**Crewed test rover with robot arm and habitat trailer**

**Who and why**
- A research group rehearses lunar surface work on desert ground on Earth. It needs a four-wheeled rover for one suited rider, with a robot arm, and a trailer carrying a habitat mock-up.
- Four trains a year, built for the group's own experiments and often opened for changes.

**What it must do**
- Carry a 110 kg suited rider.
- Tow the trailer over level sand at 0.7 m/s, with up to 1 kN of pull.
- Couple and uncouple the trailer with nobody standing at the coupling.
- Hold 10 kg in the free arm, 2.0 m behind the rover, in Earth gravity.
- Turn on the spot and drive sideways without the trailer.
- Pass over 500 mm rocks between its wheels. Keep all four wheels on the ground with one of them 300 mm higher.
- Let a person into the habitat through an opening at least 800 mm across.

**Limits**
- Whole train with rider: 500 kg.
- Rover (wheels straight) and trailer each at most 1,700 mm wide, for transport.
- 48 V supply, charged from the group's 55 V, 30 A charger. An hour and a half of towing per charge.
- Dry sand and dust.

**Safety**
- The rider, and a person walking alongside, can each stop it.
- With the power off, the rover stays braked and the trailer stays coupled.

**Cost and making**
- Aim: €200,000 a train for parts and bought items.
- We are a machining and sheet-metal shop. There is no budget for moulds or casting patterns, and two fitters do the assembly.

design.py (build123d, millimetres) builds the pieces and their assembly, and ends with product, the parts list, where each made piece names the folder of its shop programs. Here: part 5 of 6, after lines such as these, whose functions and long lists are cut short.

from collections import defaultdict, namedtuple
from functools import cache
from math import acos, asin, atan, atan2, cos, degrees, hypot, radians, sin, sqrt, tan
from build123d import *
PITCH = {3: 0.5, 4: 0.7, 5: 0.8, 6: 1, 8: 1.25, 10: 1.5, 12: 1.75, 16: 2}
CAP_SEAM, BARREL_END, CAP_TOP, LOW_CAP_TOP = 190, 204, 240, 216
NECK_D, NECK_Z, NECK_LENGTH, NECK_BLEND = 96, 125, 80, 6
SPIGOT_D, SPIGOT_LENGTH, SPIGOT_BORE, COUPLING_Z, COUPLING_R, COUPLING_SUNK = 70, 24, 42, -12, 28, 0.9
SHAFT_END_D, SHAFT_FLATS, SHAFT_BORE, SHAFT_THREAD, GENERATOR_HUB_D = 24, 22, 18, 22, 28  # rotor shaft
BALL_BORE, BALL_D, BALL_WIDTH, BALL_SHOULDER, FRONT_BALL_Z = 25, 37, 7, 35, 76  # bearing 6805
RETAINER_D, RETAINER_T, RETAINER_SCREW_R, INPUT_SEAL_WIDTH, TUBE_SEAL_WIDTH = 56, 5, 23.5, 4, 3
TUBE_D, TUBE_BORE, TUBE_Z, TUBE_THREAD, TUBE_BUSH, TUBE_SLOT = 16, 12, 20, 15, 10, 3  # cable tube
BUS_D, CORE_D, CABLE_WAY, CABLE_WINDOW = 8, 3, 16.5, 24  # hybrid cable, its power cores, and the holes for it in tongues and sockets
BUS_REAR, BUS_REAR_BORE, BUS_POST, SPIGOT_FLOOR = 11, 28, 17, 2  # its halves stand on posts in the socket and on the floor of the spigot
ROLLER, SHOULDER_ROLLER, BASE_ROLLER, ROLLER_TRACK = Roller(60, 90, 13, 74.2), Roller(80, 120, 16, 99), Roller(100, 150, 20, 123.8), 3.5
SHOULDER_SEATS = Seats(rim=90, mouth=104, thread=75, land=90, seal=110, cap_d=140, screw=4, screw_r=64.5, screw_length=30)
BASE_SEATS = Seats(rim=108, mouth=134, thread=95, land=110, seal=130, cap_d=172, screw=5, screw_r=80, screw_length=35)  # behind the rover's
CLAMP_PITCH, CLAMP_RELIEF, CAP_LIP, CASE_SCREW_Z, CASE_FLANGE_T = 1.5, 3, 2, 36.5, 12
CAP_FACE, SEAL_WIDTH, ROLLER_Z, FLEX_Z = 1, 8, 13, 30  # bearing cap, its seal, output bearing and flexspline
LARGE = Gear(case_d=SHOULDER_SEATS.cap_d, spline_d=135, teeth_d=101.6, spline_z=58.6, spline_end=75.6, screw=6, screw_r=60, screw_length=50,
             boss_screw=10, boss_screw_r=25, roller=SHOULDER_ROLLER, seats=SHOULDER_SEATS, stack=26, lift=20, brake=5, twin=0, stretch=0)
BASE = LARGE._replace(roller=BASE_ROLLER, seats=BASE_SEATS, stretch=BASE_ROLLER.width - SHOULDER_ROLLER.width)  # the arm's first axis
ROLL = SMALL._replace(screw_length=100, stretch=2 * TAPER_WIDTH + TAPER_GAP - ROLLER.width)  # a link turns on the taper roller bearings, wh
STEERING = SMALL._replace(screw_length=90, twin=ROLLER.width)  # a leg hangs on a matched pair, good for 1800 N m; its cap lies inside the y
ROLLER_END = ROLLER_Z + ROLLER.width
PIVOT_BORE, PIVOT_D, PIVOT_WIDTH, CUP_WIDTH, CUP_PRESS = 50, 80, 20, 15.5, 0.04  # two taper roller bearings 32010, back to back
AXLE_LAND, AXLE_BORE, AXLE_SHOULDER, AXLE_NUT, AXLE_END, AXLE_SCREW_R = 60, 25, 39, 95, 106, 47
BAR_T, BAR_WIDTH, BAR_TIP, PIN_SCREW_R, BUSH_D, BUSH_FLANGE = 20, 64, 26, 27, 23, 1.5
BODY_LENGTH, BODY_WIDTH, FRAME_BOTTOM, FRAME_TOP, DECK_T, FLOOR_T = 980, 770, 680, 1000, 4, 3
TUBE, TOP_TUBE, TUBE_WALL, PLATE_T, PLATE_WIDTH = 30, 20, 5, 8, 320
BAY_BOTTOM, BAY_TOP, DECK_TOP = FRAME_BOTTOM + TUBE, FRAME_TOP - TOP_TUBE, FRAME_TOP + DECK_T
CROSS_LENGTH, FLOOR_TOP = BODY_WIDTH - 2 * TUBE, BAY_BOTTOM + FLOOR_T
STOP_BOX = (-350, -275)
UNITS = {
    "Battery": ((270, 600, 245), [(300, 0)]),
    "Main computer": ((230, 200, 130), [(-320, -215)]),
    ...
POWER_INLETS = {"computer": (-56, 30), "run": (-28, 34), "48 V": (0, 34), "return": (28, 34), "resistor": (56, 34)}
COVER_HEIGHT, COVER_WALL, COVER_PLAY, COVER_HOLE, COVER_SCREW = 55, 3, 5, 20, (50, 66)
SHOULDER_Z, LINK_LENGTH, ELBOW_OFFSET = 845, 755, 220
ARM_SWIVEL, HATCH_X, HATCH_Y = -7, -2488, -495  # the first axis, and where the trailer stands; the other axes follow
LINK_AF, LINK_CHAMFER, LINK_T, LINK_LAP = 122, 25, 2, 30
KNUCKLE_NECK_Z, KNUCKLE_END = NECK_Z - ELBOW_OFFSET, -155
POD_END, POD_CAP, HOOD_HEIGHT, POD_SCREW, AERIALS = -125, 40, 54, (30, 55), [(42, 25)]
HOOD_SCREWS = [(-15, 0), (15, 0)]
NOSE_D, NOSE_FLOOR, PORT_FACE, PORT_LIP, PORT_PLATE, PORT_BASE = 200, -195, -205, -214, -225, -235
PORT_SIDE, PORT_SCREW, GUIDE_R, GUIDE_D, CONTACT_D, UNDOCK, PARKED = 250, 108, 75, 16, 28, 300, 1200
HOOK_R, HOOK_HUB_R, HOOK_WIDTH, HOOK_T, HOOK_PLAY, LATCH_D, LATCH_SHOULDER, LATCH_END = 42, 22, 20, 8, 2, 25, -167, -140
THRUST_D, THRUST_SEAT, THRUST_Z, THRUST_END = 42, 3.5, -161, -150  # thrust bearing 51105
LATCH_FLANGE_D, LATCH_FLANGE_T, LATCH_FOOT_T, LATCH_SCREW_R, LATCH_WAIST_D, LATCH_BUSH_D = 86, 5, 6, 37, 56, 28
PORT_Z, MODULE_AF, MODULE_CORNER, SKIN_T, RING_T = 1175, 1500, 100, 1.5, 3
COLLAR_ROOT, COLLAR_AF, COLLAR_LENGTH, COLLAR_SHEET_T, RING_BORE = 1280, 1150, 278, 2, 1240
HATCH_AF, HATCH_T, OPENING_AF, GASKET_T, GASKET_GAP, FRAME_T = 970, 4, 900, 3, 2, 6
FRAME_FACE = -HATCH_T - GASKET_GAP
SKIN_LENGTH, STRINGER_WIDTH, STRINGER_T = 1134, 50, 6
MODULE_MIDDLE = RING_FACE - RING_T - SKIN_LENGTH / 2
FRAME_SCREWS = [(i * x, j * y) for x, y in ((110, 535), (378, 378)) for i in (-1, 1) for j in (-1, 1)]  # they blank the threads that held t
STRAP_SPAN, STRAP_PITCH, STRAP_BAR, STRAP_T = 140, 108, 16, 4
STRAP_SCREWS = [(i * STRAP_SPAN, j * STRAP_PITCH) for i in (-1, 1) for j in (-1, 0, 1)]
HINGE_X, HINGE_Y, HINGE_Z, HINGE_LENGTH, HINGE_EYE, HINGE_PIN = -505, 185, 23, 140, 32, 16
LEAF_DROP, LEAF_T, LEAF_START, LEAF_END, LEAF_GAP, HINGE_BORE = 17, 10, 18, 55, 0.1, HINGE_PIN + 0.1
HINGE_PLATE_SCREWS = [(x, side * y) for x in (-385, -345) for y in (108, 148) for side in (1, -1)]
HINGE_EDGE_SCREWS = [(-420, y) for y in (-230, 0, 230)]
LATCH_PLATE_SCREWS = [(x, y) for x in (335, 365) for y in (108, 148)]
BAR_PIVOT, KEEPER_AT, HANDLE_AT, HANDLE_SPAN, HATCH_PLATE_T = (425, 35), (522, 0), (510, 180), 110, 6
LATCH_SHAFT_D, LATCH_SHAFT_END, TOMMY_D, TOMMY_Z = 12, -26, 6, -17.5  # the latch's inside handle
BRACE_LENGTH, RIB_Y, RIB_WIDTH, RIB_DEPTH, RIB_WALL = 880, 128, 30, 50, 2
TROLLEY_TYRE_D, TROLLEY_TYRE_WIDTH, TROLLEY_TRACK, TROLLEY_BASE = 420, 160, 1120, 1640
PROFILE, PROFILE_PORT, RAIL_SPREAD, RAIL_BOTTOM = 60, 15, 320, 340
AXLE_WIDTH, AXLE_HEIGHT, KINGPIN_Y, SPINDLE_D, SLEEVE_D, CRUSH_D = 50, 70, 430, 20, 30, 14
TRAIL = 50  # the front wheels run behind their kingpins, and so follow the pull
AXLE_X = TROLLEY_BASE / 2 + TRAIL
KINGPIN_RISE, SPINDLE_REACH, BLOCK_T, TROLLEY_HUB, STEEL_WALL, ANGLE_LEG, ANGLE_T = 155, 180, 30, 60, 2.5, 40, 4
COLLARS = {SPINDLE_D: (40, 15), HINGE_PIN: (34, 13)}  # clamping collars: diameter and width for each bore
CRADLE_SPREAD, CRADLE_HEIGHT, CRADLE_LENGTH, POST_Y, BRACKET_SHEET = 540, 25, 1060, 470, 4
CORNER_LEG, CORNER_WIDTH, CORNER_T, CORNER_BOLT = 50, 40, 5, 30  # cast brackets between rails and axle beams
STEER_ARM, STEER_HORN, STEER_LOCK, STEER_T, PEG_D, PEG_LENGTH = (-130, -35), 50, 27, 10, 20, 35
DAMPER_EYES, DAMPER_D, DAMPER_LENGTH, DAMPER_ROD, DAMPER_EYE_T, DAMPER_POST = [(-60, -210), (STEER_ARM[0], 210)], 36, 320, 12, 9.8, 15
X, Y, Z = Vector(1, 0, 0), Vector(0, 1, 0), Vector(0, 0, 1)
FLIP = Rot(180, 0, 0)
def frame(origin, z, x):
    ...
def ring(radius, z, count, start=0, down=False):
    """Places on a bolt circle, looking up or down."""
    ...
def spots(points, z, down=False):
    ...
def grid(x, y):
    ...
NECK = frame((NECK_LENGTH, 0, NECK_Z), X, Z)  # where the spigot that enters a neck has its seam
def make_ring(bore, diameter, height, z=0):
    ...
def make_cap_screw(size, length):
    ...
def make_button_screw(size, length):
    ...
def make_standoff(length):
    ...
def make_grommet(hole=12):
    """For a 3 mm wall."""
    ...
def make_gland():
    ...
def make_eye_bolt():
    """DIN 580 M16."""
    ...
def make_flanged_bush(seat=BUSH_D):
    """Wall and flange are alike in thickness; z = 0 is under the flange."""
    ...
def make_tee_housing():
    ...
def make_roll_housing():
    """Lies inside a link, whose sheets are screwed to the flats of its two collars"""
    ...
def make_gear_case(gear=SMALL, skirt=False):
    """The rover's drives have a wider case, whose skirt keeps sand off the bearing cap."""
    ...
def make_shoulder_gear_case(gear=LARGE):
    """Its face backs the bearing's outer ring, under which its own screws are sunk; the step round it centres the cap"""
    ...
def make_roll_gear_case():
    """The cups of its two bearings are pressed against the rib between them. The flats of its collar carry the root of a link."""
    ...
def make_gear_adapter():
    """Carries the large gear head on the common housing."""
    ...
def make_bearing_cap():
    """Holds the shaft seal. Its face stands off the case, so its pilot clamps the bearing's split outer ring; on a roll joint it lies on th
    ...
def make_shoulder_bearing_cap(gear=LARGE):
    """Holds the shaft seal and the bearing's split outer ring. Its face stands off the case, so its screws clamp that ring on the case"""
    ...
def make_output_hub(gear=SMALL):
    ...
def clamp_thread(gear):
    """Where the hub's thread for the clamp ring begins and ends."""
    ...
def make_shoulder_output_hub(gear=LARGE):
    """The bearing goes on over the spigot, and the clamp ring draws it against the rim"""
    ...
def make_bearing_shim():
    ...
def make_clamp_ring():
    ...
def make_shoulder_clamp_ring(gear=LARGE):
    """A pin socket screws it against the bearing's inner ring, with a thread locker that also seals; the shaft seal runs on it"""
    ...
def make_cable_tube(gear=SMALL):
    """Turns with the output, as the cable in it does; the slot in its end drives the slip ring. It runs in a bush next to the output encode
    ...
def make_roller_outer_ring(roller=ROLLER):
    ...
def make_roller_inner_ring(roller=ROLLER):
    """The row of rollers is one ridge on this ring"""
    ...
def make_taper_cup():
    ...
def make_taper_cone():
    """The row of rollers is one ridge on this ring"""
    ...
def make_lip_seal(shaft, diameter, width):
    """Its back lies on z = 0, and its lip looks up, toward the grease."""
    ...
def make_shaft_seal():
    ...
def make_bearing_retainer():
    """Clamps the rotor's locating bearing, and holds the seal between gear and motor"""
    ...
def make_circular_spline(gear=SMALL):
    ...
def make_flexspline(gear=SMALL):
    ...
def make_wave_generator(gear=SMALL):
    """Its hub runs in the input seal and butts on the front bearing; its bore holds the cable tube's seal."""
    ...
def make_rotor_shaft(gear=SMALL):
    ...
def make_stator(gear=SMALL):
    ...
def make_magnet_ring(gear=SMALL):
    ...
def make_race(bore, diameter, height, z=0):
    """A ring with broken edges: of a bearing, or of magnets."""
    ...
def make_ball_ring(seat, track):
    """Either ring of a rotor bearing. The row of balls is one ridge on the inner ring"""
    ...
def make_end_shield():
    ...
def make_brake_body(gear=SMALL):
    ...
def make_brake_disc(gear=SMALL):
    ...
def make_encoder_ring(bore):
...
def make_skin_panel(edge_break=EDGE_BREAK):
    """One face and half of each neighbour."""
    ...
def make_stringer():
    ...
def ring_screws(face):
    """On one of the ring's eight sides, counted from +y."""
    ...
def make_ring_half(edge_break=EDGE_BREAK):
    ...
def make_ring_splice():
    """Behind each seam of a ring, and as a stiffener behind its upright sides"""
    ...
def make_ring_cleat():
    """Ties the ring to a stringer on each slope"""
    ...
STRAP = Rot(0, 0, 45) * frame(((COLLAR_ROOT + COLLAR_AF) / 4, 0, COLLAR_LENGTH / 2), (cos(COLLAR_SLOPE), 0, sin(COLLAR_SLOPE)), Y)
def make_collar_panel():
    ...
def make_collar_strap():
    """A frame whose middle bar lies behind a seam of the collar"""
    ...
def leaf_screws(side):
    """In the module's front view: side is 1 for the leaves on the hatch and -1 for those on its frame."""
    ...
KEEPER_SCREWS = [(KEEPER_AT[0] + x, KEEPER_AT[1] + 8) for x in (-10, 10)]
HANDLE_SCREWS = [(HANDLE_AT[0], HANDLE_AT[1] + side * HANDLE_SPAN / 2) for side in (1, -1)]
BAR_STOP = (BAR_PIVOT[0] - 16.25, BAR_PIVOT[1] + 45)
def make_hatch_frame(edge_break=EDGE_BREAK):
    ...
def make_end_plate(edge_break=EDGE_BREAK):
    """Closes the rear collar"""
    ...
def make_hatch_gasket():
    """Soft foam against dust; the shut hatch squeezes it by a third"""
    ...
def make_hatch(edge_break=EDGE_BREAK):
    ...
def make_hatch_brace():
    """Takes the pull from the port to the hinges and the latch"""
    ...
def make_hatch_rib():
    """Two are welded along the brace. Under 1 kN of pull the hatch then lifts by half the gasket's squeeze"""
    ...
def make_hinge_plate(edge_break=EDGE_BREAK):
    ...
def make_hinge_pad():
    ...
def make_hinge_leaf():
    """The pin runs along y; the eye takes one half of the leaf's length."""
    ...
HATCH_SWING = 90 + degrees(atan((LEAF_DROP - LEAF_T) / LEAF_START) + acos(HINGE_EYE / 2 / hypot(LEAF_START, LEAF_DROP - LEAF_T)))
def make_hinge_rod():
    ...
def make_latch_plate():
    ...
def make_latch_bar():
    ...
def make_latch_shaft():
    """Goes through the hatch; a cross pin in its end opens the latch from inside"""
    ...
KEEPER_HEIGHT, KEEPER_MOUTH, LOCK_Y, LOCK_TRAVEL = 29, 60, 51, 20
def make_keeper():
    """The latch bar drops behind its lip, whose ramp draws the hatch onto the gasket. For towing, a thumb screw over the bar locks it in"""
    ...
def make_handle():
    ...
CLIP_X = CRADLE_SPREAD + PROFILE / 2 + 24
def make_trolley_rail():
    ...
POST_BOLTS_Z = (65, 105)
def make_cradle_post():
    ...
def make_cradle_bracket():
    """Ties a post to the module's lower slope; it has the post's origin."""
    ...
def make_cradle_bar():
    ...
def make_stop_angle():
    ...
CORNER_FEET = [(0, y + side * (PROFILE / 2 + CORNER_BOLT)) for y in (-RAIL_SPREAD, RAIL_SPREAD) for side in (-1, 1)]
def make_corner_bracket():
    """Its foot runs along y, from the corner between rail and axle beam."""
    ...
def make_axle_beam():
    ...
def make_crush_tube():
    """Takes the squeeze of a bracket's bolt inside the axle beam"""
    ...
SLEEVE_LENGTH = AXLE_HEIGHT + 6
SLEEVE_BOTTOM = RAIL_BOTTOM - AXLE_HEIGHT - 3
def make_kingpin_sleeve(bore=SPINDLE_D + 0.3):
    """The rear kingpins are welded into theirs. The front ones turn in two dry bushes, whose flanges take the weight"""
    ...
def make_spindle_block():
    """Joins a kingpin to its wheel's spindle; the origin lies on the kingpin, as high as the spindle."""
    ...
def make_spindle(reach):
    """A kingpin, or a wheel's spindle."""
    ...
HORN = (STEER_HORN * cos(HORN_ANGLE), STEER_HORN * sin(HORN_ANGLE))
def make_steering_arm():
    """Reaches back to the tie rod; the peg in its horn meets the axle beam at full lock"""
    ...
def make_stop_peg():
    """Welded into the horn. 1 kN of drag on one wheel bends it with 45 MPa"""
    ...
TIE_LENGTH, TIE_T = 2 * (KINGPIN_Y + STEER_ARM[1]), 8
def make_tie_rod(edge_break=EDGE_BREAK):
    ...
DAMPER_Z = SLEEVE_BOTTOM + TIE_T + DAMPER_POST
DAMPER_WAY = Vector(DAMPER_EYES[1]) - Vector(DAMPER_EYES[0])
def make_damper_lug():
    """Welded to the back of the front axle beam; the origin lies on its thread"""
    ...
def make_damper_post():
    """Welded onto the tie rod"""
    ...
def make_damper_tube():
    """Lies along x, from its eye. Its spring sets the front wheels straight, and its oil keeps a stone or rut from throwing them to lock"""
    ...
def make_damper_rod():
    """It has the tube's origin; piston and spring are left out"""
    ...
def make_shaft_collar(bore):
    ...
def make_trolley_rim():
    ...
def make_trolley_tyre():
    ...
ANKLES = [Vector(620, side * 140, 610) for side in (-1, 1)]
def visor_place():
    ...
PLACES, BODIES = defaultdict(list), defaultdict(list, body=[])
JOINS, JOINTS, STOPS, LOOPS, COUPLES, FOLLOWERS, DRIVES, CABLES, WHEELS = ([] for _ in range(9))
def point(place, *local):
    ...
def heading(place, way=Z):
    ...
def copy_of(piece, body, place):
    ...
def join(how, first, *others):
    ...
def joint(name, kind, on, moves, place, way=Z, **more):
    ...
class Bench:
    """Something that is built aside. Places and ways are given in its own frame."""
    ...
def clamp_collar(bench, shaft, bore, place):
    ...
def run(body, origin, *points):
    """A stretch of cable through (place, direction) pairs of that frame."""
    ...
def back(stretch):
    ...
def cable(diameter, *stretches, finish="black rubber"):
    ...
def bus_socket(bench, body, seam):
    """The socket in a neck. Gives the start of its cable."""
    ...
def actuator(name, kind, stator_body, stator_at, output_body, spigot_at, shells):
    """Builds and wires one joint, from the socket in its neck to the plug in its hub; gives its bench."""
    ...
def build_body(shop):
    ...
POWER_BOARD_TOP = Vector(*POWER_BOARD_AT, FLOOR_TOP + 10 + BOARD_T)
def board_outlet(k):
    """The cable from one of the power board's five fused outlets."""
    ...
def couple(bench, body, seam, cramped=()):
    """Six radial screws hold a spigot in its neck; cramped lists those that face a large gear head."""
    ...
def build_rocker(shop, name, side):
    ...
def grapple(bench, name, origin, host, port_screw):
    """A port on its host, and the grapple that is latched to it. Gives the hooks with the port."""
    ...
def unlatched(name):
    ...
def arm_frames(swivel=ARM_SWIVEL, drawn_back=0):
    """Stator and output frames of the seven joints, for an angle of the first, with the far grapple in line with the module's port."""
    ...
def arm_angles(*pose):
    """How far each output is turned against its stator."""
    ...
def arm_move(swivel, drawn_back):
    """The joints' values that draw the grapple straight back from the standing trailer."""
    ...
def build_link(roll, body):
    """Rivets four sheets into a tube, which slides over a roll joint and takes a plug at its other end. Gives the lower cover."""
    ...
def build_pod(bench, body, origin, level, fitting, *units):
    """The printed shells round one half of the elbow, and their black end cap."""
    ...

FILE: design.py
def build_arm(shop):
    links = ["rover grapple", "arm link 1", "arm link 2", "arm link 3", "arm link 4", "arm link 5", "arm link 6", "trailer grapple"]
    stators, outputs = arm_frames()
    benches = []
    for k, (stator, output, angle) in enumerate(zip(stators, outputs, arm_angles())):
        outward = k < 3  # up to the elbow a joint's housing rides on its own output
        straight, swing = {1: (0, 120), 3: (180, 150), 5: (0, 120)}.get(k, (angle, 180))
        bent = (angle - straight + 180) % 360 - 180
        joint(f"arm {k + 1}", "hinge", links[k], links[k + 1], stator, -Z if outward else Z, range=[round(-swing - bent), round(swing - bent)])
        kind = ("Base", "Shoulder", "Roll", "Joint", "Roll", "Joint", "Joint")[k]
        case = "Arm gear case" if kind == "Joint" else kind + " gear case"
        shells = ("Roll housing", case, "Roll cap") if kind == "Roll" else ("Arm housing", case, "Elbow cap") if k == 3 else ("Arm housing", case, "Arm cap", "Arm cap lid")
        benches.append(actuator(f"arm {k + 1}", kind, links[k + outward], stator, links[k + 1 - outward], output, shells))

    underside = build_link(benches[2], links[3])
    join("glue", underside, benches[2].put("Warning tag", frame((-LINK_AF / 2, 0, 440), -X, Z), -X))
    build_link(benches[4], links[4])
    upper, lower = benches[3], Bench("forearm", links[4], outputs[3])
    upper.take(benches[2], X)
    couple(upper, links[3], stators[3] * NECK)
    build_pod(upper, links[3], stators[3] * Pos(0, 0, NECK_Z), "upper", "Vent plug")
    upper.put("Elbow hood")
    upper.screw("Button screw M4x10", spots(HOOD_SCREWS, CAP_TOP + 4))
    lower.put("Elbow knuckle")
    forearm = outputs[3] * Pos(0, 0, -ELBOW_OFFSET) * NECK
    cable(BUS_D, bus_socket(lower, links[4], outputs[3]), run(links[4], outputs[3], ((0, 0, -35), -Z), ((-20, 0, -90), -Z), ((5, 0, -115), X), ((50, 0, KNUCKLE_NECK_Z), X)),
          back(bus_socket(lower, links[4], forearm)))
    cable(3, run(links[4], outputs[3], ((0, 7, BUS_POST - SPIGOT_LENGTH - BUS_REAR), -Z), ((0, 7, KNUCKLE_END + 20), -Z), ((-50, 7, KNUCKLE_END - 7), -X),
                 ((POD_END - POD_CAP + 29, 0, KNUCKLE_NECK_Z), -X)))  # to the arm's computer
    lower.take(benches[4], X)
    couple(lower, links[4], forearm)
    build_pod(lower, links[4], outputs[3] * Pos(0, 0, KNUCKLE_NECK_Z), "lower", "Aerial", "Arm computer")

    catch = grapple(shop, links[0], outputs[0], "body", "Cap screw M6x20")
    arm = Bench("arm", links[1])
    arm.take(benches[0])
    for k, bench in enumerate((benches[1], upper, lower, benches[5], benches[6]), 1):
        arm.at(links[k], outputs[k]).take(bench, Z if k < 3 else -Z, 60)
        couple(arm, links[k + (k >= 3)], outputs[k], cramped=(2, 3) if k in (1, 2) else ())
    shop.take(arm, -X)
    couple(shop, links[0], outputs[0])
    joint("rover port", "slide", "body", links[0], outputs[0], range=[0, 40], comes_out=True, holds_by=catch,
          after={**unlatched(links[7]), "trailer port": PARKED, **unlatched(links[0])})  # the whole arm comes off in a sling
    cable(BUS_D, board_outlet(0), run("body", outputs[0], ((-GUIDE_R, 0, PORT_BASE - 120), Z), ((-GUIDE_R, 0, PORT_FACE - 20), Z)))
    return outputs[6]

def build_module(origin):
    module = Bench("module", "trailer", origin * Pos(0, 0, MODULE_MIDDLE))
    ends = [Pos(0, 0, SKIN_LENGTH / 2), Rot(0, 180, 0) * Pos(0, 0, SKIN_LENGTH / 2)]
    halves, cleats = [], defaultdict(list)
    for end in ends:
        cone = Bench("module end " + str(len(halves) + 1), "trailer", module.origin * end)
        pair = [cone.put("Ring half", Rot(0, 0, turn)) for turn in (0, 180)]
        for face in range(8):
            behind = cone.put("Ring cleat" if face % 2 else "Ring splice", Rot(0, 0, 45 * face) * Pos(0, 0, -STRINGER_T), -Z)
            cone.screw("Button screw M5x10", ring_screws(face))
            if face % 2:
                cleats[(2 - face if halves else 2 + face) % 8].append(behind)
        panels = [cone.put("Collar panel", Rot(0, 0, 90 * k) * Pos(0, 0, RING_T), heading(Rot(0, 0, 90 * k), (1, 0, 1))) for k in range(4)]
        for k in range(4):
            strap = cone.at("trailer", cone.origin * Rot(0, 0, 90 * k) * Pos(0, 0, RING_T) * STRAP)
            strap.put("Collar strap", Pos(0, 0, -COLLAR_SHEET_T - STRAP_T), -Z, 30)
            strap.screw("Button screw M5x8", spots(STRAP_SCREWS, 0))
        join("weld", pair[0], panels[3], panels[0], panels[1])  # TIG stitches
        join("weld", pair[1], *panels[1:])
        join("weld", cone.put("End plate" if halves else "Hatch frame", Pos(0, 0, RING_T + COLLAR_LENGTH)), *panels)
        module.take(cone, -Z)
        if not halves:
            stringers = [module.put("Stringer", Rot(0, 0, 45 * k) * Pos(MODULE_AF / 2 - SKIN_T - STRINGER_T / 2, 0, 0), -Z) for k in range(8)]
        halves.append(pair)
    for k, stringer in enumerate(stringers):
        join("weld", stringer, halves[0][2 < k < 7], halves[1][not 2 < k < 7], *cleats[k])
    for k in range(4):
        module.put("Skin panel", Rot(0, 0, 90 * k), heading(Rot(0, 0, 90 * k), X))
    module.screw("Button screw M5x8", [place for k in range(8) for place in skin_screws(k) if k < 5 or abs(place.position.Z) < 1])
    return module


def build_hatch(bench, origin):
    hatch = Bench("hatch", "hatch", origin)
    join("glue", hatch.put("Hatch", Pos(0, 0, -HATCH_T)), hatch.put("Hatch gasket", Pos(0, 0, -HATCH_T - GASKET_T), -Z))
    brace = Bench("hatch brace", "hatch", origin * Pos(0, 0, -HATCH_T - PLATE_T))
    join("weld", brace.put("Hatch brace"), *brace.screw("Hatch rib", spots([(0, -RIB_Y), (0, RIB_Y)], -RIB_DEPTH / 2, down=True)))
    hatch.take(brace, -Z)
    hatch.put("Hinge plate")
    hatch.put("Latch plate")
    hatch.screw("Cap screw M5x20", spots(HINGE_PLATE_SCREWS + LATCH_PLATE_SCREWS, HATCH_PLATE_T))
    hatch.screw("Button screw M5x10", spots(HINGE_EDGE_SCREWS, HATCH_PLATE_T))
    hatch.put("Handle", Pos(*HANDLE_AT, HATCH_PLATE_T))
    hatch.screw("Button screw M5x12", spots(HANDLE_SCREWS, 0, down=True))
    stop, = hatch.screw("Cap screw M5x5", spots([BAR_STOP], HATCH_PLATE_T))

    latch = Bench("hatch latch", "hatch latch", origin * Pos(*BAR_PIVOT))
    join("weld", latch.put("Latch shaft", Rot(0, 0, 90)), bar := latch.put("Latch bar", Pos(0, 0, HATCH_PLATE_T)))
    hatch.take(latch)
    inside = hatch.at("hatch latch", latch.origin)
    inside.put("Latch sleeve", Pos(0, 0, TOMMY_Z + TOMMY_D / 2), -Z)
    join("press", "Latch shaft-1", inside.put("Spring pin 6x80", frame((-65, 0, TOMMY_Z), X, Y), -X, 100))

    fixed, hung = bench.at("trailer", origin), bench.at("hatch", origin)
    for y in (HINGE_Y, -HINGE_Y):
        fixed.put("Hinge pad", Pos(HINGE_X, y, FRAME_FACE) * Rot(0, 0, 180))
        leaves = [hatch.put("Hinge leaf", Pos(HINGE_X, y, HINGE_Z)), fixed.put("Hinge leaf", Pos(HINGE_X, y, HINGE_Z) * Rot(0, 0, 180))]
    fixed.screw("Cap screw M5x30", spots(leaf_screws(-1), HATCH_PLATE_T + LEAF_T), 40)
    hatch.screw("Washer M5", spots(leaf_screws(1), HATCH_PLATE_T + LEAF_T))
    hatch.screw("Cap screw M5x16", spots(leaf_screws(1), HATCH_PLATE_T + LEAF_T + 1))
    fixed.take(hatch)
    pin_at = frame((HINGE_X, 0, HINGE_Z), Y, X)
    reach = HINGE_Y + HINGE_LENGTH / 2
    rod = hung.put("Hinge rod", pin_at, Y, 600)
    clamp_collar(hung, rod, HINGE_PIN, pin_at * Rot(0, 0, 180) * Pos(0, 0, reach))
    clamp_collar(hung, rod, HINGE_PIN, pin_at * FLIP * Pos(0, 0, reach + 0.2))
    keeper = fixed.put("Keeper", Pos(*KEEPER_AT, FRAME_FACE), -Y, 40)
    fixed.screw("Cap screw M5x35", spots(KEEPER_SCREWS, FRAME_FACE + KEEPER_HEIGHT), 40)
    fixed.screw("Button screw M5x8", spots(FRAME_SCREWS, FRAME_FACE))
    lock = bench.at("hatch lock", origin * Pos(KEEPER_AT[0], KEEPER_AT[1] + LOCK_Y, FRAME_FACE + KEEPER_HEIGHT))
    lock.put("Thumb screw", travel=30)

    unlocked = {"hatch lock": 360 * LOCK_TRAVEL / PITCH[6]}
    joint("hatch lock", "screw", "trailer", "hatch lock", lock.origin, pitch=PITCH[6], range=[0, unlocked["hatch lock"]], comes_out=True)
    joint("hatch latch", "hinge", "hatch", "hatch latch", latch.origin, range=[0, 90], holds_by="hand", after=unlocked)
    joint("hatch", "hinge", "trailer", "hatch", origin * pin_at, -Z, range=[0, round(HATCH_SWING, 1)], holds_by=[bar, keeper],
          after={**unlatched("trailer grapple"), "trailer port": PARKED, **unlocked, "hatch latch": 90})
    STOPS.extend([{"joint": "hatch latch", "at": 0, "between": [bar, keeper]}, {"joint": "hatch latch", "at": 90, "between": [bar, stop]},
                  {"joint": "hatch", "at": round(HATCH_SWING, 1), "between": leaves}])


def inner_lock():
    """How far the inner trolley wheel turns when the outer one is at its stop."""
    arm, rest = hypot(*STEER_ARM), atan2(STEER_ARM[1], STEER_ARM[0])
    x, y = arm * cos(rest - radians(STEER_LOCK)), 2 * KINGPIN_Y + arm * sin(rest - radians(STEER_LOCK))
    return -degrees(atan2(y, x) + acos((arm ** 2 + x ** 2 + y ** 2 - TIE_LENGTH ** 2) / (2 * arm * hypot(x, y))) + rest)


def fit_damper(axle):
    eyes, place = spots(DAMPER_EYES, DAMPER_Z), frame((*DAMPER_EYES[0], DAMPER_Z + DAMPER_EYE_T / 2), Z, DAMPER_WAY)
    axle.at("damper tube", axle.origin).put("Damper tube", place, beside=[copy_of("Damper rod", "damper rod", axle.origin * place)])
    for body, eye in zip(("trailer", "tie rod"), eyes):
        axle.at(body, axle.origin).screw("Shoulder screw", [eye])
    joint("damper tube", "hinge", "trailer", "damper tube", axle.origin * place)
    joint("damper rod", "slide", "damper tube", "damper rod", axle.origin * place, X)
    LOOPS.append({"between": ["damper rod", "tie rod"], "at": point(axle.origin * eyes[1], 0, 0, DAMPER_EYE_T / 2), "axis": [0, 0, 1]})


def build_trolley(origin):
    trolley = Bench("trailer", "trailer", origin)
    across, rail_top, axle_z = Rot(0, 0, 90), RAIL_BOTTOM + PROFILE, TROLLEY_TYRE_D / 2
    hubs = []
    for end, label in ((-1, "rear"), (1, "front")):
        axle = Bench(f"trolley {label} axle", "trailer", origin * Pos(end * AXLE_X, 0, 0))
        beam = axle.put("Axle beam", Pos(0, 0, RAIL_BOTTOM - AXLE_HEIGHT / 2) * across)
        sleeves = axle.screw("Steering sleeve" if end > 0 else "Kingpin sleeve", spots([(0, -KINGPIN_Y), (0, KINGPIN_Y)], SLEEVE_BOTTOM + BUSH_FLANGE * (end > 0)), 100)
        join("weld", beam, *sleeves, *axle.screw("Crush tube", spots(CORNER_FEET, RAIL_BOTTOM - AXLE_HEIGHT), 100))
        if end > 0:
            join("weld", beam, axle.put("Damper lug", Pos(*DAMPER_EYES[0], DAMPER_Z - STEER_T), -X))
        for side, name, sleeve in zip((-1, 1), ("right", "left"), sleeves):
            body = f"{name} spindle" if end > 0 else "trailer"
            kingpin = Pos(0, side * KINGPIN_Y, axle_z)
            stub = kingpin * frame((-end * TRAIL, 0, 0), Y * side, X)
            hubs.append((f"trolley {label} {name} wheel", body, axle.origin * stub * Pos(0, 0, TROLLEY_TRACK / 2 - KINGPIN_Y)))
            spindle = Bench(f"{label} {name} spindle", body, axle.origin)
            block, pin = spindle.put("Spindle block", kingpin * Rot(0, 0, 90 - 90 * end)), spindle.put("Kingpin", kingpin)
            join("weld", block, pin, spindle.put("Spindle", stub, Y * side))
            if end < 0:
                axle.take(spindle, -Z)
                join("weld", sleeve, pin)
                continue
            arm_at = Pos(0, side * KINGPIN_Y, SLEEVE_BOTTOM - STEER_T * (side > 0)) * Rot(90 - 90 * side, 0, 0)
            arm, peg = spindle.put("Steering arm", arm_at), spindle.put("Stop peg", Pos(HORN[0], side * (KINGPIN_Y - HORN[1]), SLEEVE_BOTTOM - STEER_T))
            join("weld", arm, block, peg)
            foot = Pos(0, side * KINGPIN_Y, SLEEVE_BOTTOM + BUSH_FLANGE)
            join("press", sleeve, *axle.screw("Flanged bush", [foot * FLIP, foot * Pos(0, 0, SLEEVE_LENGTH)]))
            axle.take(spindle, -Z)
            clamp_collar(axle.at(body, axle.origin), pin, SPINDLE_D, foot * Pos(0, 0, SLEEVE_LENGTH + BUSH_FLANGE + 0.2))
            joint(f"{name} kingpin", "hinge", "trailer", body, axle.origin * kingpin, range=sorted([-side * STEER_LOCK, round(side * inner_lock(), 2)]), holds_by="load")
            STOPS.append({"joint": f"{name} kingpin", "at": -side * STEER_LOCK, "between": [peg, beam]})
        if end > 0:
            pins = spots([(STEER_ARM[0], side * TIE_LENGTH / 2) for side in (-1, 1)], SLEEVE_BOTTOM)
            tie = Bench("tie rod", "tie rod", axle.origin)
            join("weld", tie.put("Tie rod", Pos(STEER_ARM[0], 0, SLEEVE_BOTTOM) * across), tie.put("Damper post", Pos(*DAMPER_EYES[1], DAMPER_Z - DAMPER_POST)))
            axle.take(tie)
            for name, pin in zip(("right", "left"), pins):
                end_of_rod = axle.at(f"{name} spindle", axle.origin)
                end_of_rod.screw("Washer M8", [pin * Pos(0, 0, TIE_T + 0.2)])
                end_of_rod.screw("Shoulder screw", [pin])
            joint("tie rod", "hinge", "right spindle", "tie rod", axle.origin * pins[0])
            LOOPS.append({"between": ["tie rod", "left spindle"], "at": point(axle.origin * pins[1], 0, 0, 0), "axis": [0, 0, 1]})
            fit_damper(axle)
        trolley.take(axle, -Z)
        if end < 0:
            trolley.screw("Trolley rail", spots([(0, -RAIL_SPREAD), (0, RAIL_SPREAD)], RAIL_BOTTOM + PROFILE / 2))
    for turn in (Pos(), Rot(0, 0, 180)):
        cradle = Bench("cradle " + str(len(PLACES["Cradle bar"]) + 1), "trailer", origin * turn * Pos(CRADLE_SPREAD, 0, rail_top + CRADLE_HEIGHT) * across)
        cradle.put("Cradle bar", Pos(0, 0, -CRADLE_HEIGHT / 2))
        for place in ring(POST_Y, 0, 2):
            post = cradle.at("trailer", cradle.origin * place)
            post.put("Cradle post")
            post.screw("Cap screw M8x40", spots(grid(PROFILE_PORT, PROFILE_PORT), -CRADLE_HEIGHT, down=True), 50)
            post.put("Cradle bracket", way=X)
            post.screw("Cap screw M8x80", [frame((PROFILE / 2 + BRACKET_SHEET, 0, z), X, Z) for z in POST_BOLTS_Z], 90)
            post.screw("Lock nut M8", [frame((-PROFILE / 2, 0, z), -X, Z) for z in POST_BOLTS_Z])
        trolley.take(cradle)
        for y in (-RAIL_SPREAD, RAIL_SPREAD):
            trolley.put("Stop angle", turn * Pos(CRADLE_SPREAD + PROFILE / 2, y, rail_top) * Rot(0, 0, -90))
            bolts = [(100, Pos(CRADLE_SPREAD, y, rail_top + CRADLE_HEIGHT), PROFILE + CRADLE_HEIGHT), (80, Pos(CLIP_X, y, rail_top + ANGLE_T), PROFILE + ANGLE_T)]
            for side in (-1, 1):
                corner = Pos(AXLE_X, y + side * PROFILE / 2, RAIL_BOTTOM) * Rot(0, 0, 90 - 90 * side)
                trolley.put("Corner bracket", turn * corner)
                bolts.append((90, corner * Pos(0, CORNER_BOLT, CORNER_T), AXLE_HEIGHT + CORNER_T))
                if side * y < 0:
                    bolts.append((80, corner * frame((0, CORNER_T, CORNER_BOLT), Y, X), PROFILE + 2 * CORNER_T))
            for length, head, grip in bolts:
                trolley.screw(f"Cap screw M8x{length}", [turn * head], length + 10)
                trolley.screw("Lock nut M8", [turn * head * Pos(0, 0, -grip) * FLIP])
    for name, body, place in hubs:
        stub = trolley.at(body, place)
        spindle = f"Spindle-{len(WHEELS) - 3}"
        clamp_collar(stub, spindle, SPINDLE_D, Pos(0, 0, -TROLLEY_HUB / 2 - COLLARS[SPINDLE_D][1] - 0.2))
        tyre = copy_of("Trolley tyre", name, place)
        trolley.at(name, place).put("Trolley rim", beside=[tyre])
        clamp_collar(stub, spindle, SPINDLE_D, Pos(0, 0, TROLLEY_HUB / 2 + 0.2))
        joint(name, "hinge", body, name, place)
        WHEELS.append([name, tyre])
    return trolley


def build_trailer(shop, port_at):
    hatch_at = frame((HATCH_X, HATCH_Y, PORT_Z), X, Y)
    trailer, module = build_trolley(Pos(HATCH_X + MODULE_MIDDLE, HATCH_Y, 0)), build_module(hatch_at)
    trailer.take(module)
    feet = [place * Pos(0, 0, BRACKET_SHEET) for k in (5, 7) for place in skin_screws(k) if abs(place.position.Z) > 1]
    trailer.at("trailer", module.origin).screw("Button screw M5x12", feet, 14)
    build_hatch(trailer, hatch_at)
    catch = grapple(trailer, "trailer grapple", port_at, "hatch", "Cap screw M6x25")
    shop.take(trailer, -X)
    couple(shop, "trailer grapple", port_at)
    joint("trailer port", "slide", "body", "trailer", port_at, -Z, range=[0, PARKED], comes_out=True, after=unlatched("trailer grapple"), holds_by=catch)


def terminal(name, x=0, y=0, copy=0):
    """A point on top of a unit in the body."""
    size, places = UNITS[name]
    return Vector(places[copy][0] + x, places[copy][1] + y, FLOOR_TOP + size[2])


def wire(diameter, start, end, finish="black rubber", leaves=Z, rise=45):
    """A lead that arches from one terminal to another, or through the cover's grommet to the power board's inlet of that name."""
    down = []
    if isinstance(end, str):
        plug = POWER_BOARD_TOP + Vector(POWER_INLETS[end])
        end, down = plug + Z * COVER_HEIGHT, [(plug, -Z)]
    crown = (start + end) / 2
    crown = Vector(crown.X, crown.Y, max(start.Z, end.Z) + min(rise, (end - start).length / 2))
    level = Vector(end.X - start.X, end.Y - start.Y, 0)
    cable(diameter, run("body", Pos(), (start, leaves), *[(crown, level)] * (leaves == Z), (end, -Z), *down), finish=finish)


def build_wiring():
    battery = terminal("Battery", -UNITS["Battery"][0][0] / 2) - Z * 60
    wire(8, battery + Y * 255, terminal("Main fuse", y=25), "red rubber", -X)
    wire(8, battery, "return", leaves=-X)
    wire(8, terminal("Main fuse", y=-25), terminal("Isolator", 20, 20), "red rubber")
    wire(8, terminal("Isolator", 20, -20), terminal("Contactor", y=16), "red rubber")
    wire(8, terminal("Contactor", y=-16), terminal("Contactor", y=16, copy=1), "red rubber")
    wire(8, terminal("Contactor", y=-16, copy=1), "48 V", "red rubber")
    wire(4, terminal("Isolator", 10, -20), terminal("Control fuse", y=20), "red rubber")
    wire(4, terminal("Control fuse", y=-20), terminal("Converter 24 V", 60), "red rubber")
    wire(4, terminal("Converter 24 V", 40, -30), terminal("Converter 12 V", 30, 30), "red rubber")
    wire(4, terminal("Converter 24 V", 60, -30), terminal("Safety relay", -25))
    wire(4, terminal("Converter 12 V", -40, -30), terminal("Main computer", -70, 70))
    wire(4, terminal("Radio"), terminal("Main computer", 50, 70))
    wire(3, terminal("Inertial unit"), terminal("Main computer", 90, 70))
    wire(4, terminal("Main computer", 100, 30), "computer")
    wire(4, terminal("Converter 24 V", 60, 25), "return")
    wire(4, terminal("Converter 24 V", 20, -30), terminal("Converter 12 V", 10, 30))
    for k in (0, 1):
        wire(3, terminal("Safety relay", 20 + 15 * k), terminal("Contactor", -22, copy=k))
    for y in (-16, 16):
        wire(3, terminal("Contactor", 20, y, copy=1), terminal("Precharge relay", 15, -y), "red rubber")
    wire(3, terminal("Safety relay", 35, -12), terminal("Precharge relay", -15))
    wire(3, terminal("Control fuse", 8, -20), terminal("Safety relay", -10, 12), "red rubber")
    wire(3, terminal("Safety relay", 5, 12), "run", "red rubber")
    wire(3, terminal("Safety relay", -42, -12), terminal("Main computer", 100, -37))
    wire(4, terminal("Stop receiver", 0, -30), terminal("Safety relay", -42, 12))
    wire(7, terminal("Braking resistor", 0, -130), "resistor")
    socket = terminal("Charge socket")
    cable(7, run("body", Pos(), (socket, Z), ((socket.X, UNITS["Battery"][0][1] / 2, socket.Z + 28), -Y)))
    relay = terminal("Safety relay", -42)
    cable(4, run("body", Pos(), ((*STOP_BOX, DECK_TOP), -Z), ((*STOP_BOX, DECK_TOP - 30), -Z), ((STOP_BOX[0] + 80, STOP_BOX[1], relay.Z + 70), X), (relay, -Z)))
    level, computer = BAY_BOTTOM + STEREO_Z, terminal("Main computer", 115, -80) - Z * 70
    past_battery = [run("body", Pos(), ((BODY_LENGTH / 2 - 30, side * 318, level), -X), ((330, side * 318, level + 80), -X), ((150, side * 318, level + 80), -X))
                    for side in (-1, 1)]
    cable(4, past_battery[0], run("body", Pos(), (computer, -X)))
    cable(4, past_battery[1], run("body", Pos(), ((-150, 0, level + 170), (-1, -2, 0)), (terminal("Main computer", 70, 50), -Z)))


def lay_out():
    shop = Bench("train", "body")
    build_body(shop)
    build_wiring()
    build_rocker(shop, "right", -1)
    build_rocker(shop, "left", 1)
    port_at = build_arm(shop)
    build_trailer(shop, port_at)
    worn = [copy_of("Rider visor", "body", visor_place()), copy_of("Rider hands", "body", Pos()),
            *[copy_of(piece, "body", Pos(ankle)) for ankle in ANKLES for piece in ("Rider boot", "Rider overshoe")]]
    join("rests", shop.put("Rider suit", beside=worn), "Deck-1")
    return shop.steps, port_at


def steer(angle, on_the_spot=False):
    """All four wheels one way, to drive sideways, or each square to the line to the rover's middle."""
    return {f"{end} {side} steering": angle * (-1 if on_the_spot and (end == "front") == (side == "left") else 1)
            for end in ("front", "rear") for side in ("left", "right")}


def show():
    path = [arm_move(ARM_SWIVEL, UNDOCK * share) for share in (0, 0.02, 0.04, 0.06, 0.1, 0.25, 0.5, 1)]
    path += [arm_move(ARM_SWIVEL + turn, UNDOCK) for turn in (3, 7, 12, 18, 24, 30)]
    return [{"move": {"roll": 1200}, "seconds": 1.5}, {"move": unlatched("trailer grapple"), "seconds": 0.6},
            *[{"move": move, "seconds": 0.15, "steady": True} for move in path[1:]],
            {"move": steer(45, on_the_spot=True), "seconds": 0.7}, {"move": steer(90), "seconds": 1}, {"move": steer(0), "seconds": 0.8},
            *[{"move": move, "seconds": 0.15, "steady": True} for move in path[-2::-1]],
            {"move": dict.fromkeys(unlatched("trailer grapple"), 0), "seconds": 0.6}, {"move": {"roll": 2000}, "seconds": 1}]


def from_the_body_out(joints, body="body"):
    return [found for first in joints if first["on"] == body for found in (first, *from_the_body_out(joints, first["moves"]))]


def copies(piece, shape):
    return [place * shape for place in PLACES[piece]]


def thread(size, place, depth, male=False, pitch=None):
    return {"male": male, "d": size, "pitch": pitch or PITCH[size], "from": point(place, 0, 0, 0), "to": point(place, 0, 0, -depth)}


def threads(size, points, depth=10):
    return [thread(size, place, abs(depth)) for place in spots(points, 0, down=depth > 0)]


def clamp_threads(gear, male=False):
    start, end = clamp_thread(gear) if male else (CAP_FACE - gear.stretch, ROLLER_END - gear.roller.width)
    return [thread(gear.seats.thread, Pos(0, 0, end), end - start, male, CLAMP_PITCH)]


if __name__ == "__main__":
    order, far_port = lay_out()
    assembly = Compound(children=[
        *copies("Bottom rail", make_bottom_rail()),  # Bottom rail
        *copies("Top rail", make_top_rail()),  # Top rail
        *copies("Bottom cross rail", make_bottom_cross_rail()),  # Bottom cross rail
        *copies("Top cross rail", make_top_cross_rail()),  # Top cross rail
        *copies("Corner post", make_corner_post()),  # Corner post
        *copies("Pivot plate", make_pivot_plate()),  # Pivot plate
        *copies("Pivot doubler", make_pivot_doubler()),  # Pivot doubler
        *copies("Rear plate", make_rear_plate()),  # Rear plate
        *copies("Gusset", make_gusset()),  # Gusset
        *copies("Keel", make_keel()),  # Keel
        *copies("Stop fork", make_stop_fork()),  # Stop fork
        *copies("Deck", make_deck()),  # Deck
        *copies("Floor", make_floor()),  # Floor
        *copies("Belly pan", make_belly_pan()),  # Belly pan
        *copies("Front panel", make_front_panel()),  # Front panel
        *copies("Radiator", make_radiator()),  # Radiator
        *copies("Power board", make_power_board()),  # Power board
        *copies("Power cover", make_power_cover()),  # Power cover
        *copies("Stub axle", make_stub_axle()),  # Stub axle
        *copies("Stop pin", make_stop_pin()),  # Stop pin
        *copies("Pivot barrel", make_pivot_barrel()),  # Pivot barrel
        *copies("Rocker lever", make_rocker_lever()),  # Rocker lever
        *copies("Rocker centre", make_rocker_centre()),  # Rocker centre
        *copies("Pivot cap", make_pivot_cap()),  # Pivot cap
        *copies("Rocker beam", make_rocker_beam()),  # Rocker beam
        *copies("Rocker knuckle", make_rocker_knuckle()),  # Rocker knuckle
        *copies("Knuckle lid", make_knuckle_lid()),  # Knuckle lid
        *copies("Averaging bar", make_averaging_bar()),  # Averaging bar
        *copies("Bar pin", make_bar_pin()),  # Bar pin
        *copies("Link rod", make_link_rod()),  # Link rod
        *copies("Drive housing", make_tee_housing()),  # Drive housing
        *copies("Arm housing", make_tee_housing()),  # Arm housing
        *copies("Roll housing", make_roll_housing()),  # Roll housing
        *copies("Drive gear case", make_gear_case(skirt=True)),  # Drive gear case
        *copies("Steering gear case", make_gear_case(STEERING, skirt=True)),  # Steering gear case
        *copies("Arm gear case", make_gear_case()),  # Arm gear case
        *copies("Roll gear case", make_roll_gear_case()),  # Roll gear case
        *copies("Bearing cap", make_bearing_cap()),  # Bearing cap
        *copies("Output hub", make_output_hub()),  # Output hub
        *copies("Steering output hub", make_output_hub(STEERING)),  # Steering output hub
        *copies("Roll output hub", make_output_hub(ROLL)),  # Roll output hub
        *copies("Clamp ring", make_clamp_ring()),  # Clamp ring
        *copies("Shoulder gear case", make_shoulder_gear_case()),  # Shoulder gear case
        *copies("Base gear case", make_shoulder_gear_case(BASE)),  # Base gear case
        *copies("Gear adapter", make_gear_adapter()),  # Gear adapter
        *copies("Shoulder bearing cap", make_shoulder_bearing_cap()),  # Shoulder bearing cap
        *copies("Base bearing cap", make_shoulder_bearing_cap(BASE)),  # Base bearing cap
        *copies("Shoulder output hub", make_shoulder_output_hub()),  # Shoulder output hub
        *copies("Base output hub", make_shoulder_output_hub(BASE)),  # Base output hub
        *copies("Shoulder clamp ring", make_shoulder_clamp_ring()),  # Shoulder clamp ring
        *copies("Base clamp ring", make_shoulder_clamp_ring(BASE)),  # Base clamp ring
        *copies("Shoulder cable tube", make_cable_tube(LARGE)),  # Shoulder cable tube
        *copies("Shoulder rotor shaft", make_rotor_shaft(LARGE)),  # Shoulder rotor shaft
        *copies("Cable tube", make_cable_tube()),  # Cable tube
        *copies("Rotor shaft", make_rotor_shaft()),  # Rotor shaft
        *copies("End shield", make_end_shield()),  # End shield
        *copies("Bearing retainer", make_bearing_retainer()),  # Bearing retainer
        *copies("Driver board", make_driver_board()),  # Driver board
        *copies("Heat plate", make_heat_plate()),  # Heat plate
        *copies("Slip ring holder", make_slip_ring_holder()),  # Slip ring holder
        *copies("Steering cap", make_open_cap()),  # Steering cap
        *copies("Steering cap lid", make_cap_lid()),  # Steering cap lid
        *copies("Arm cap", make_open_cap()),  # Arm cap
        *copies("Arm cap lid", make_cap_lid()),  # Arm cap lid
        *copies("Wheel drive cap", make_end_cap(LOW_CAP_TOP)),  # Wheel drive cap
        *copies("Roll cap", make_roll_cap()),  # Roll cap
        *copies("Elbow cap", make_elbow_cap()),  # Elbow cap
        *copies("Yoke", make_yoke()),  # Yoke
        *copies("Yoke cover", make_yoke_cover()),  # Yoke cover
        *copies("Thigh", make_thigh()),  # Thigh
        *copies("Shin", make_shin()),  # Shin
        *copies("Leg foot", make_leg_foot()),  # Leg foot
        *copies("Wheel flange", make_wheel_flange()),  # Wheel flange
        *copies("Wheel bell", make_wheel_bell()),  # Wheel bell
        *copies("Wheel disc", make_wheel_disc()),  # Wheel disc
        *copies("Outer rim half", make_rim_half(*OUTER_RIM)),  # Outer rim half
        *copies("Inner rim half", make_rim_half(*INNER_RIM, valve=True)),  # Inner rim half
        *copies("Link side", make_link_side()),  # Link side
        *copies("Link cover", make_link_cover()),  # Link cover
        *copies("Link plug", make_link_plug()),  # Link plug
        *copies("Elbow knuckle", make_elbow_knuckle()),  # Elbow knuckle
        *copies("Elbow upper top shell", make_elbow_shell(*SHELLS["upper top"])),  # Elbow upper top shell
        *copies("Elbow upper bottom shell", make_elbow_shell(*SHELLS["upper bottom"])),  # Elbow upper bottom shell
        *copies("Elbow lower top shell", make_elbow_shell(*SHELLS["lower top"])),  # Elbow lower top shell
        *copies("Elbow lower bottom shell", make_elbow_shell(*SHELLS["lower bottom"])),  # Elbow lower bottom shell
        *copies("Elbow lid", make_elbow_lid()),  # Elbow lid
        *copies("Elbow hood", make_elbow_hood()),  # Elbow hood
        *copies("Pod cap", make_pod_cap()),  # Pod cap
        *copies("Grapple drum", make_grapple_drum()),  # Grapple drum
        *copies("Grapple nose", make_grapple_nose()),  # Grapple nose
        *copies("Guide pin", make_guide_pin()),  # Guide pin
        *copies("Latch", make_latch()),  # Latch
        *copies("Latch collar", make_latch_collar()),  # Latch collar
        *copies("Draw nut", make_draw_nut()),  # Draw nut

        *copies("Latch housing", make_latch_housing()),  # Latch housing
        *copies("Grapple board", make_grapple_board()),  # Grapple board
        *copies("Camera ear", make_camera_ear()),  # Camera ear
        *copies("Port", make_port()),  # Port
        *copies("Skin panel", make_skin_panel()),  # Skin panel
        *copies("Stringer", make_stringer()),  # Stringer
        *copies("Ring half", make_ring_half()),  # Ring half
        *copies("Ring splice", make_ring_splice()),  # Ring splice
        *copies("Ring cleat", make_ring_cleat()),  # Ring cleat
        *copies("Collar panel", make_collar_panel()),  # Collar panel
        *copies("Collar strap", make_collar_strap()),  # Collar strap
        *copies("Hatch frame", make_hatch_frame()),  # Hatch frame
        *copies("End plate", make_end_plate()),  # End plate
        *copies("Hatch", make_hatch()),  # Hatch
        *copies("Hatch gasket", make_hatch_gasket()),  # Hatch gasket
        *copies("Hatch brace", make_hatch_brace()),  # Hatch brace
        *copies("Hatch rib", make_hatch_rib()),  # Hatch rib
        *copies("Hinge plate", make_hinge_plate()),  # Hinge plate
        *copies("Hinge pad", make_hinge_pad()),  # Hinge pad
        *copies("Hinge leaf", make_hinge_leaf()),  # Hinge leaf
        *copies("Hinge rod", make_hinge_rod()),  # Hinge rod
        *copies("Latch plate", make_latch_plate()),  # Latch plate
        *copies("Latch bar", make_latch_bar()),  # Latch bar
        *copies("Latch shaft", make_latch_shaft()),  # Latch shaft
        *copies("Keeper", make_keeper()),  # Keeper
        *copies("Handle", make_handle()),  # Handle
        *copies("Trolley rail", make_trolley_rail()),  # Trolley rail
        *copies("Cradle post", make_cradle_post()),  # Cradle post
        *copies("Cradle bracket", make_cradle_bracket()),  # Cradle bracket
        *copies("Cradle bar", make_cradle_bar()),  # Cradle bar
        *copies("Stop angle", make_stop_angle()),  # Stop angle
        *copies("Axle beam", make_axle_beam()),  # Axle beam
        *copies("Kingpin sleeve", make_kingpin_sleeve()),  # Kingpin sleeve
        *copies("Steering sleeve", make_kingpin_sleeve(BUSH_D)),  # Steering sleeve
        *copies("Crush tube", make_crush_tube()),  # Crush tube
        *copies("Spindle block", make_spindle_block()),  # Spindle block
        *copies("Kingpin", make_spindle(KINGPIN_RISE)),  # Kingpin
        *copies("Spindle", make_spindle(SPINDLE_REACH)),  # Spindle
        *copies("Steering arm", make_steering_arm()),  # Steering arm
        *copies("Stop peg", make_stop_peg()),  # Stop peg
        *copies("Tie rod", make_tie_rod()),  # Tie rod
        *copies("Damper lug", make_damper_lug()),  # Damper lug
        *copies("Damper post", make_damper_post()),  # Damper post
        *copies("Wheel motor stator", make_stator()),  # Wheel motor stator
        *copies("Wheel motor rotor", make_magnet_ring()),  # Wheel motor rotor
        *copies("Joint motor stator", make_stator()),  # Joint motor stator
        *copies("Joint motor rotor", make_magnet_ring()),  # Joint motor rotor
        *copies("Shoulder motor stator", make_stator(LARGE)),  # Shoulder motor stator
        *copies("Shoulder motor rotor", make_magnet_ring(LARGE)),  # Shoulder motor rotor
        *copies("Wheel circular spline", make_circular_spline()),  # Wheel circular spline
        *copies("Wheel flexspline", make_flexspline()),  # Wheel flexspline
        *copies("Wheel wave generator", make_wave_generator()),  # Wheel wave generator
        *copies("Joint circular spline", make_circular_spline()),  # Joint circular spline
        *copies("Joint flexspline", make_flexspline()),  # Joint flexspline
        *copies("Joint wave generator", make_wave_generator()),  # Joint wave generator
        *copies("Shoulder circular spline", make_circular_spline(LARGE)),  # Shoulder circular spline
        *copies("Shoulder flexspline", make_flexspline(LARGE)),  # Shoulder flexspline
        *copies("Shoulder wave generator", make_wave_generator(LARGE)),  # Shoulder wave generator
        *copies("Output bearing outer ring", make_roller_outer_ring()),  # Output bearing outer ring
        *copies("Output bearing inner ring", make_roller_inner_ring()),  # Output bearing inner ring
        *copies("Steering output bearing outer ring", make_roller_outer_ring()),  # Steering output bearing outer ring
        *copies("Steering output bearing inner ring", make_roller_inner_ring()),  # Steering output bearing inner ring
        *copies("Bearing shim", make_bearing_shim()),  # Bearing shim
        *copies("Roll output bearing outer ring", make_taper_cup()),  # Roll output bearing outer ring
        *copies("Roll output bearing inner ring", make_taper_cone()),  # Roll output bearing inner ring
        *copies("Shoulder output bearing outer ring", make_roller_outer_ring(SHOULDER_ROLLER)),  # Shoulder output bearing outer ring
        *copies("Shoulder output bearing inner ring", make_roller_inner_ring(SHOULDER_ROLLER)),  # Shoulder output bearing inner ring
        *copies("Base output bearing outer ring", make_roller_outer_ring(BASE_ROLLER)),  # Base output bearing outer ring
        *copies("Base output bearing inner ring", make_roller_inner_ring(BASE_ROLLER)),  # Base output bearing inner ring
        *copies("Shoulder shaft seal", make_lip_seal(SHOULDER_SEATS.land, SHOULDER_SEATS.seal, SEAL_WIDTH)),  # Shoulder shaft seal
        *copies("Base shaft seal", make_lip_seal(BASE_SEATS.land, BASE_SEATS.seal, SEAL_WIDTH)),  # Base shaft seal
        *copies("Rotor bearing outer ring", make_ball_ring(BALL_D, 29.2)),  # Rotor bearing outer ring
        *copies("Rotor bearing inner ring", make_ball_ring(BALL_BORE, 28.8)),  # Rotor bearing inner ring
        *copies("Shaft seal", make_shaft_seal()),  # Shaft seal
        *copies("Input seal", make_lip_seal(GENERATOR_HUB_D, BALL_SHOULDER, INPUT_SEAL_WIDTH)),  # Input seal
        *copies("Tube seal", make_lip_seal(TUBE_D, SHAFT_END_D, TUBE_SEAL_WIDTH)),  # Tube seal
        *copies("Tube bush", make_race(TUBE_D + 0.06, SHAFT_BORE, TUBE_BUSH)),  # Tube bush
        *copies("Cap O-ring", make_o_ring()),  # Cap O-ring
        *copies("Brake body", make_brake_body()),  # Brake body
        *copies("Brake disc", make_brake_disc()),  # Brake disc
        *copies("Shoulder brake body", make_brake_body(LARGE)),  # Shoulder brake body
        *copies("Shoulder brake disc", make_brake_disc(LARGE)),  # Shoulder brake disc
        *copies("Encoder reader", make_encoder_reader()),  # Encoder reader
        *copies("Motor encoder ring", make_encoder_ring(SHAFT_THREAD)),  # Motor encoder ring
        *copies("Output encoder ring", make_encoder_ring(TUBE_THREAD)),  # Output encoder ring
        *copies("Slip ring case", make_slip_ring_case()),  # Slip ring case
        *copies("Slip ring rotor", make_slip_ring_rotor()),  # Slip ring rotor
        *copies("Gap pad", make_gap_pad()),  # Gap pad
        *copies("Spacer 17", make_standoff(17)),  # Spacer 17
        *copies("Spacer 35", make_standoff(35)),  # Spacer 35
        *copies("Spacer 40", make_standoff(40)),  # Spacer 40
        *copies("Spacer 45", make_standoff(45)),  # Spacer 45
        *copies("Spacer 10", make_ring(3.2, 6, 10)),  # Spacer 10
        *copies("Tyre", make_tyre()),  # Tyre
        *copies("Tyre valve", make_tyre_valve()),  # Tyre valve
        *copies("Grommet", make_grommet()),  # Grommet
        *copies("Cover grommet", make_grommet(COVER_HOLE)),  # Cover grommet
        *copies("Gland", make_gland()),  # Gland
        *copies("Bus plug", make_bus_connector(plug=True)),  # Bus plug
        *copies("Bus socket", make_bus_connector(plug=False)),  # Bus socket
        *copies("Pivot bearing outer ring", make_pivot_cup()),  # Pivot bearing outer ring
        *copies("Pivot bearing inner ring", make_pivot_cone()),  # Pivot bearing inner ring
        *copies("Pivot seal", make_lip_seal(AXLE_LAND, PIVOT_D, 8)),  # Pivot seal
        *copies("Pivot nut", make_pivot_nut()),  # Pivot nut
        *copies("Rod end eye", make_rod_end_eye()),  # Rod end eye
        *copies("Rod end ball", make_rod_end_ball()),  # Rod end ball
        *copies("Flanged bush", make_flanged_bush()),  # Flanged bush
        *copies("Latch bush", make_flanged_bush(LATCH_BUSH_D)),  # Latch bush
        *copies("Eye bolt", make_eye_bolt()),  # Eye bolt
        *copies("Battery", make_unit("Battery")),  # Battery
        *copies("Charge socket", make_unit("Charge socket")),  # Charge socket
        *copies("Main computer", make_unit("Main computer")),  # Main computer
        *copies("Radio", make_unit("Radio", aerial=150)),  # Radio
        *copies("Converter 24 V", make_unit("Converter 24 V")),  # Converter 24 V
        *copies("Converter 12 V", make_unit("Converter 12 V")),  # Converter 12 V
        *copies("Contactor", make_unit("Contactor")),  # Contactor
        *copies("Precharge relay", make_unit("Precharge relay")),  # Precharge relay
        *copies("Braking resistor", make_unit("Braking resistor")),  # Braking resistor
        *copies("Main fuse", make_unit("Main fuse")),  # Main fuse
        *copies("Control fuse", make_unit("Control fuse")),  # Control fuse
        *copies("Isolator", make_unit("Isolator")),  # Isolator
        *copies("Safety relay", make_unit("Safety relay")),  # Safety relay
        *copies("Stop receiver", make_unit("Stop receiver", aerial=150)),  # Stop receiver
        *copies("Inertial unit", make_unit("Inertial unit")),  # Inertial unit
        *copies("Stereo camera", make_stereo_camera()),  # Stereo camera
        *copies("Stop box", make_stop_box()),  # Stop box
        *copies("Stop button", make_stop_button()),  # Stop button
        *copies("Arm computer", make_pod_module()),  # Arm computer
        *copies("Aerial", make_aerial(75)),  # Aerial
        *copies("Vent plug", make_aerial(8)),  # Vent plug
        *copies("Warning tag", make_warning_tag()),  # Warning tag
        *copies("Latch servo", make_latch_servo()),  # Latch servo
        *copies("Latch servo output", make_latch_servo_output()),  # Latch servo output
        *copies("Latch sensor", make_latch_sensor()),  # Latch sensor
        *copies("Thrust bearing seat", make_race(LATCH_D + 1, THRUST_D, THRUST_SEAT)),  # Thrust bearing seat
        *copies("Thrust bearing runner", make_race(LATCH_D, THRUST_D - 0.2, THRUST_END - THRUST_Z - THRUST_SEAT, THRUST_SEAT)),  # Thrust bearing runner
        *copies("Sprung contact block", make_contact_block(NOSE_FLOOR - PORT_FACE)),  # Sprung contact block
        *copies("Contact pad block", make_contact_block(PORT_FACE - PORT_LIP)),  # Contact pad block
        *copies("Grapple camera", make_grapple_camera()),  # Grapple camera
        *copies("Trolley rim", make_trolley_rim()),  # Trolley rim
        *copies("Trolley tyre", make_trolley_tyre()),  # Trolley tyre
        *copies("Damper tube", make_damper_tube()),  # Damper tube
        *copies("Damper rod", make_damper_rod()),  # Damper rod
        *copies("Corner bracket", make_corner_bracket()),  # Corner bracket
        *copies("Shaft collar 20", make_shaft_collar(SPINDLE_D)),  # Shaft collar 20
        *copies("Shaft collar 16", make_shaft_collar(HINGE_PIN)),  # Shaft collar 16
        *copies("Cap screw M3x16", make_cap_screw(3, 16)),  # Cap screw M3x16
        *copies("Cap screw M3x40", make_cap_screw(3, 40)),  # Cap screw M3x40
        *copies("Cap screw M3x45", make_cap_screw(3, 45)),  # Cap screw M3x45
        *copies("Cap screw M4x30", make_cap_screw(4, 30)),  # Cap screw M4x30
        *copies("Cap screw M5x5", make_cap_screw(5, 5)),  # Cap screw M5x5
        *copies("Cap screw M5x12", make_cap_screw(5, 12)),  # Cap screw M5x12
        *copies("Cap screw M5x16", make_cap_screw(5, 16)),  # Cap screw M5x16
        *copies("Cap screw M5x20", make_cap_screw(5, 20)),  # Cap screw M5x20
        *copies("Cap screw M5x30", make_cap_screw(5, 30)),  # Cap screw M5x30
        *copies("Cap screw M5x35", make_cap_screw(5, 35)),  # Cap screw M5x35
        *copies("Cap screw M5x70", make_cap_screw(5, 70)),  # Cap screw M5x70
        *copies("Cap screw M5x90", make_cap_screw(5, 90)),  # Cap screw M5x90
        *copies("Cap screw M5x100", make_cap_screw(5, 100)),  # Cap screw M5x100
        *copies("Cap screw M6x16", make_cap_screw(6, 16)),  # Cap screw M6x16
        *copies("Cap screw M6x20", make_cap_screw(6, 20)),  # Cap screw M6x20
        *copies("Cap screw M6x25", make_cap_screw(6, 25)),  # Cap screw M6x25
        *copies("Cap screw M6x50", make_cap_screw(6, 50)),  # Cap screw M6x50
        *copies("Cap screw M6x100", make_cap_screw(6, 100)),  # Cap screw M6x100
        *copies("Cap screw M8x20", make_cap_screw(8, 20)),  # Cap screw M8x20
        *copies("Cap screw M8x25", make_cap_screw(8, 25)),  # Cap screw M8x25
        *copies("Cap screw M8x40", make_cap_screw(8, 40)),  # Cap screw M8x40
        *copies("Cap screw M8x80", make_cap_screw(8, 80)),  # Cap screw M8x80
        *copies("Cap screw M8x90", make_cap_screw(8, 90)),  # Cap screw M8x90
        *copies("Cap screw M8x100", make_cap_screw(8, 100)),  # Cap screw M8x100
        *copies("Cap screw M10x25", make_cap_screw(10, 25)),  # Cap screw M10x25
        *copies("Cap screw M12x30", make_cap_screw(12, 30)),  # Cap screw M12x30
        *copies("Cap screw M12x45", make_cap_screw(12, 45)),  # Cap screw M12x45
        *copies("Button screw M3x6", make_button_screw(3, 6)),  # Button screw M3x6
        *copies("Button screw M3x10", make_button_screw(3, 10)),  # Button screw M3x10
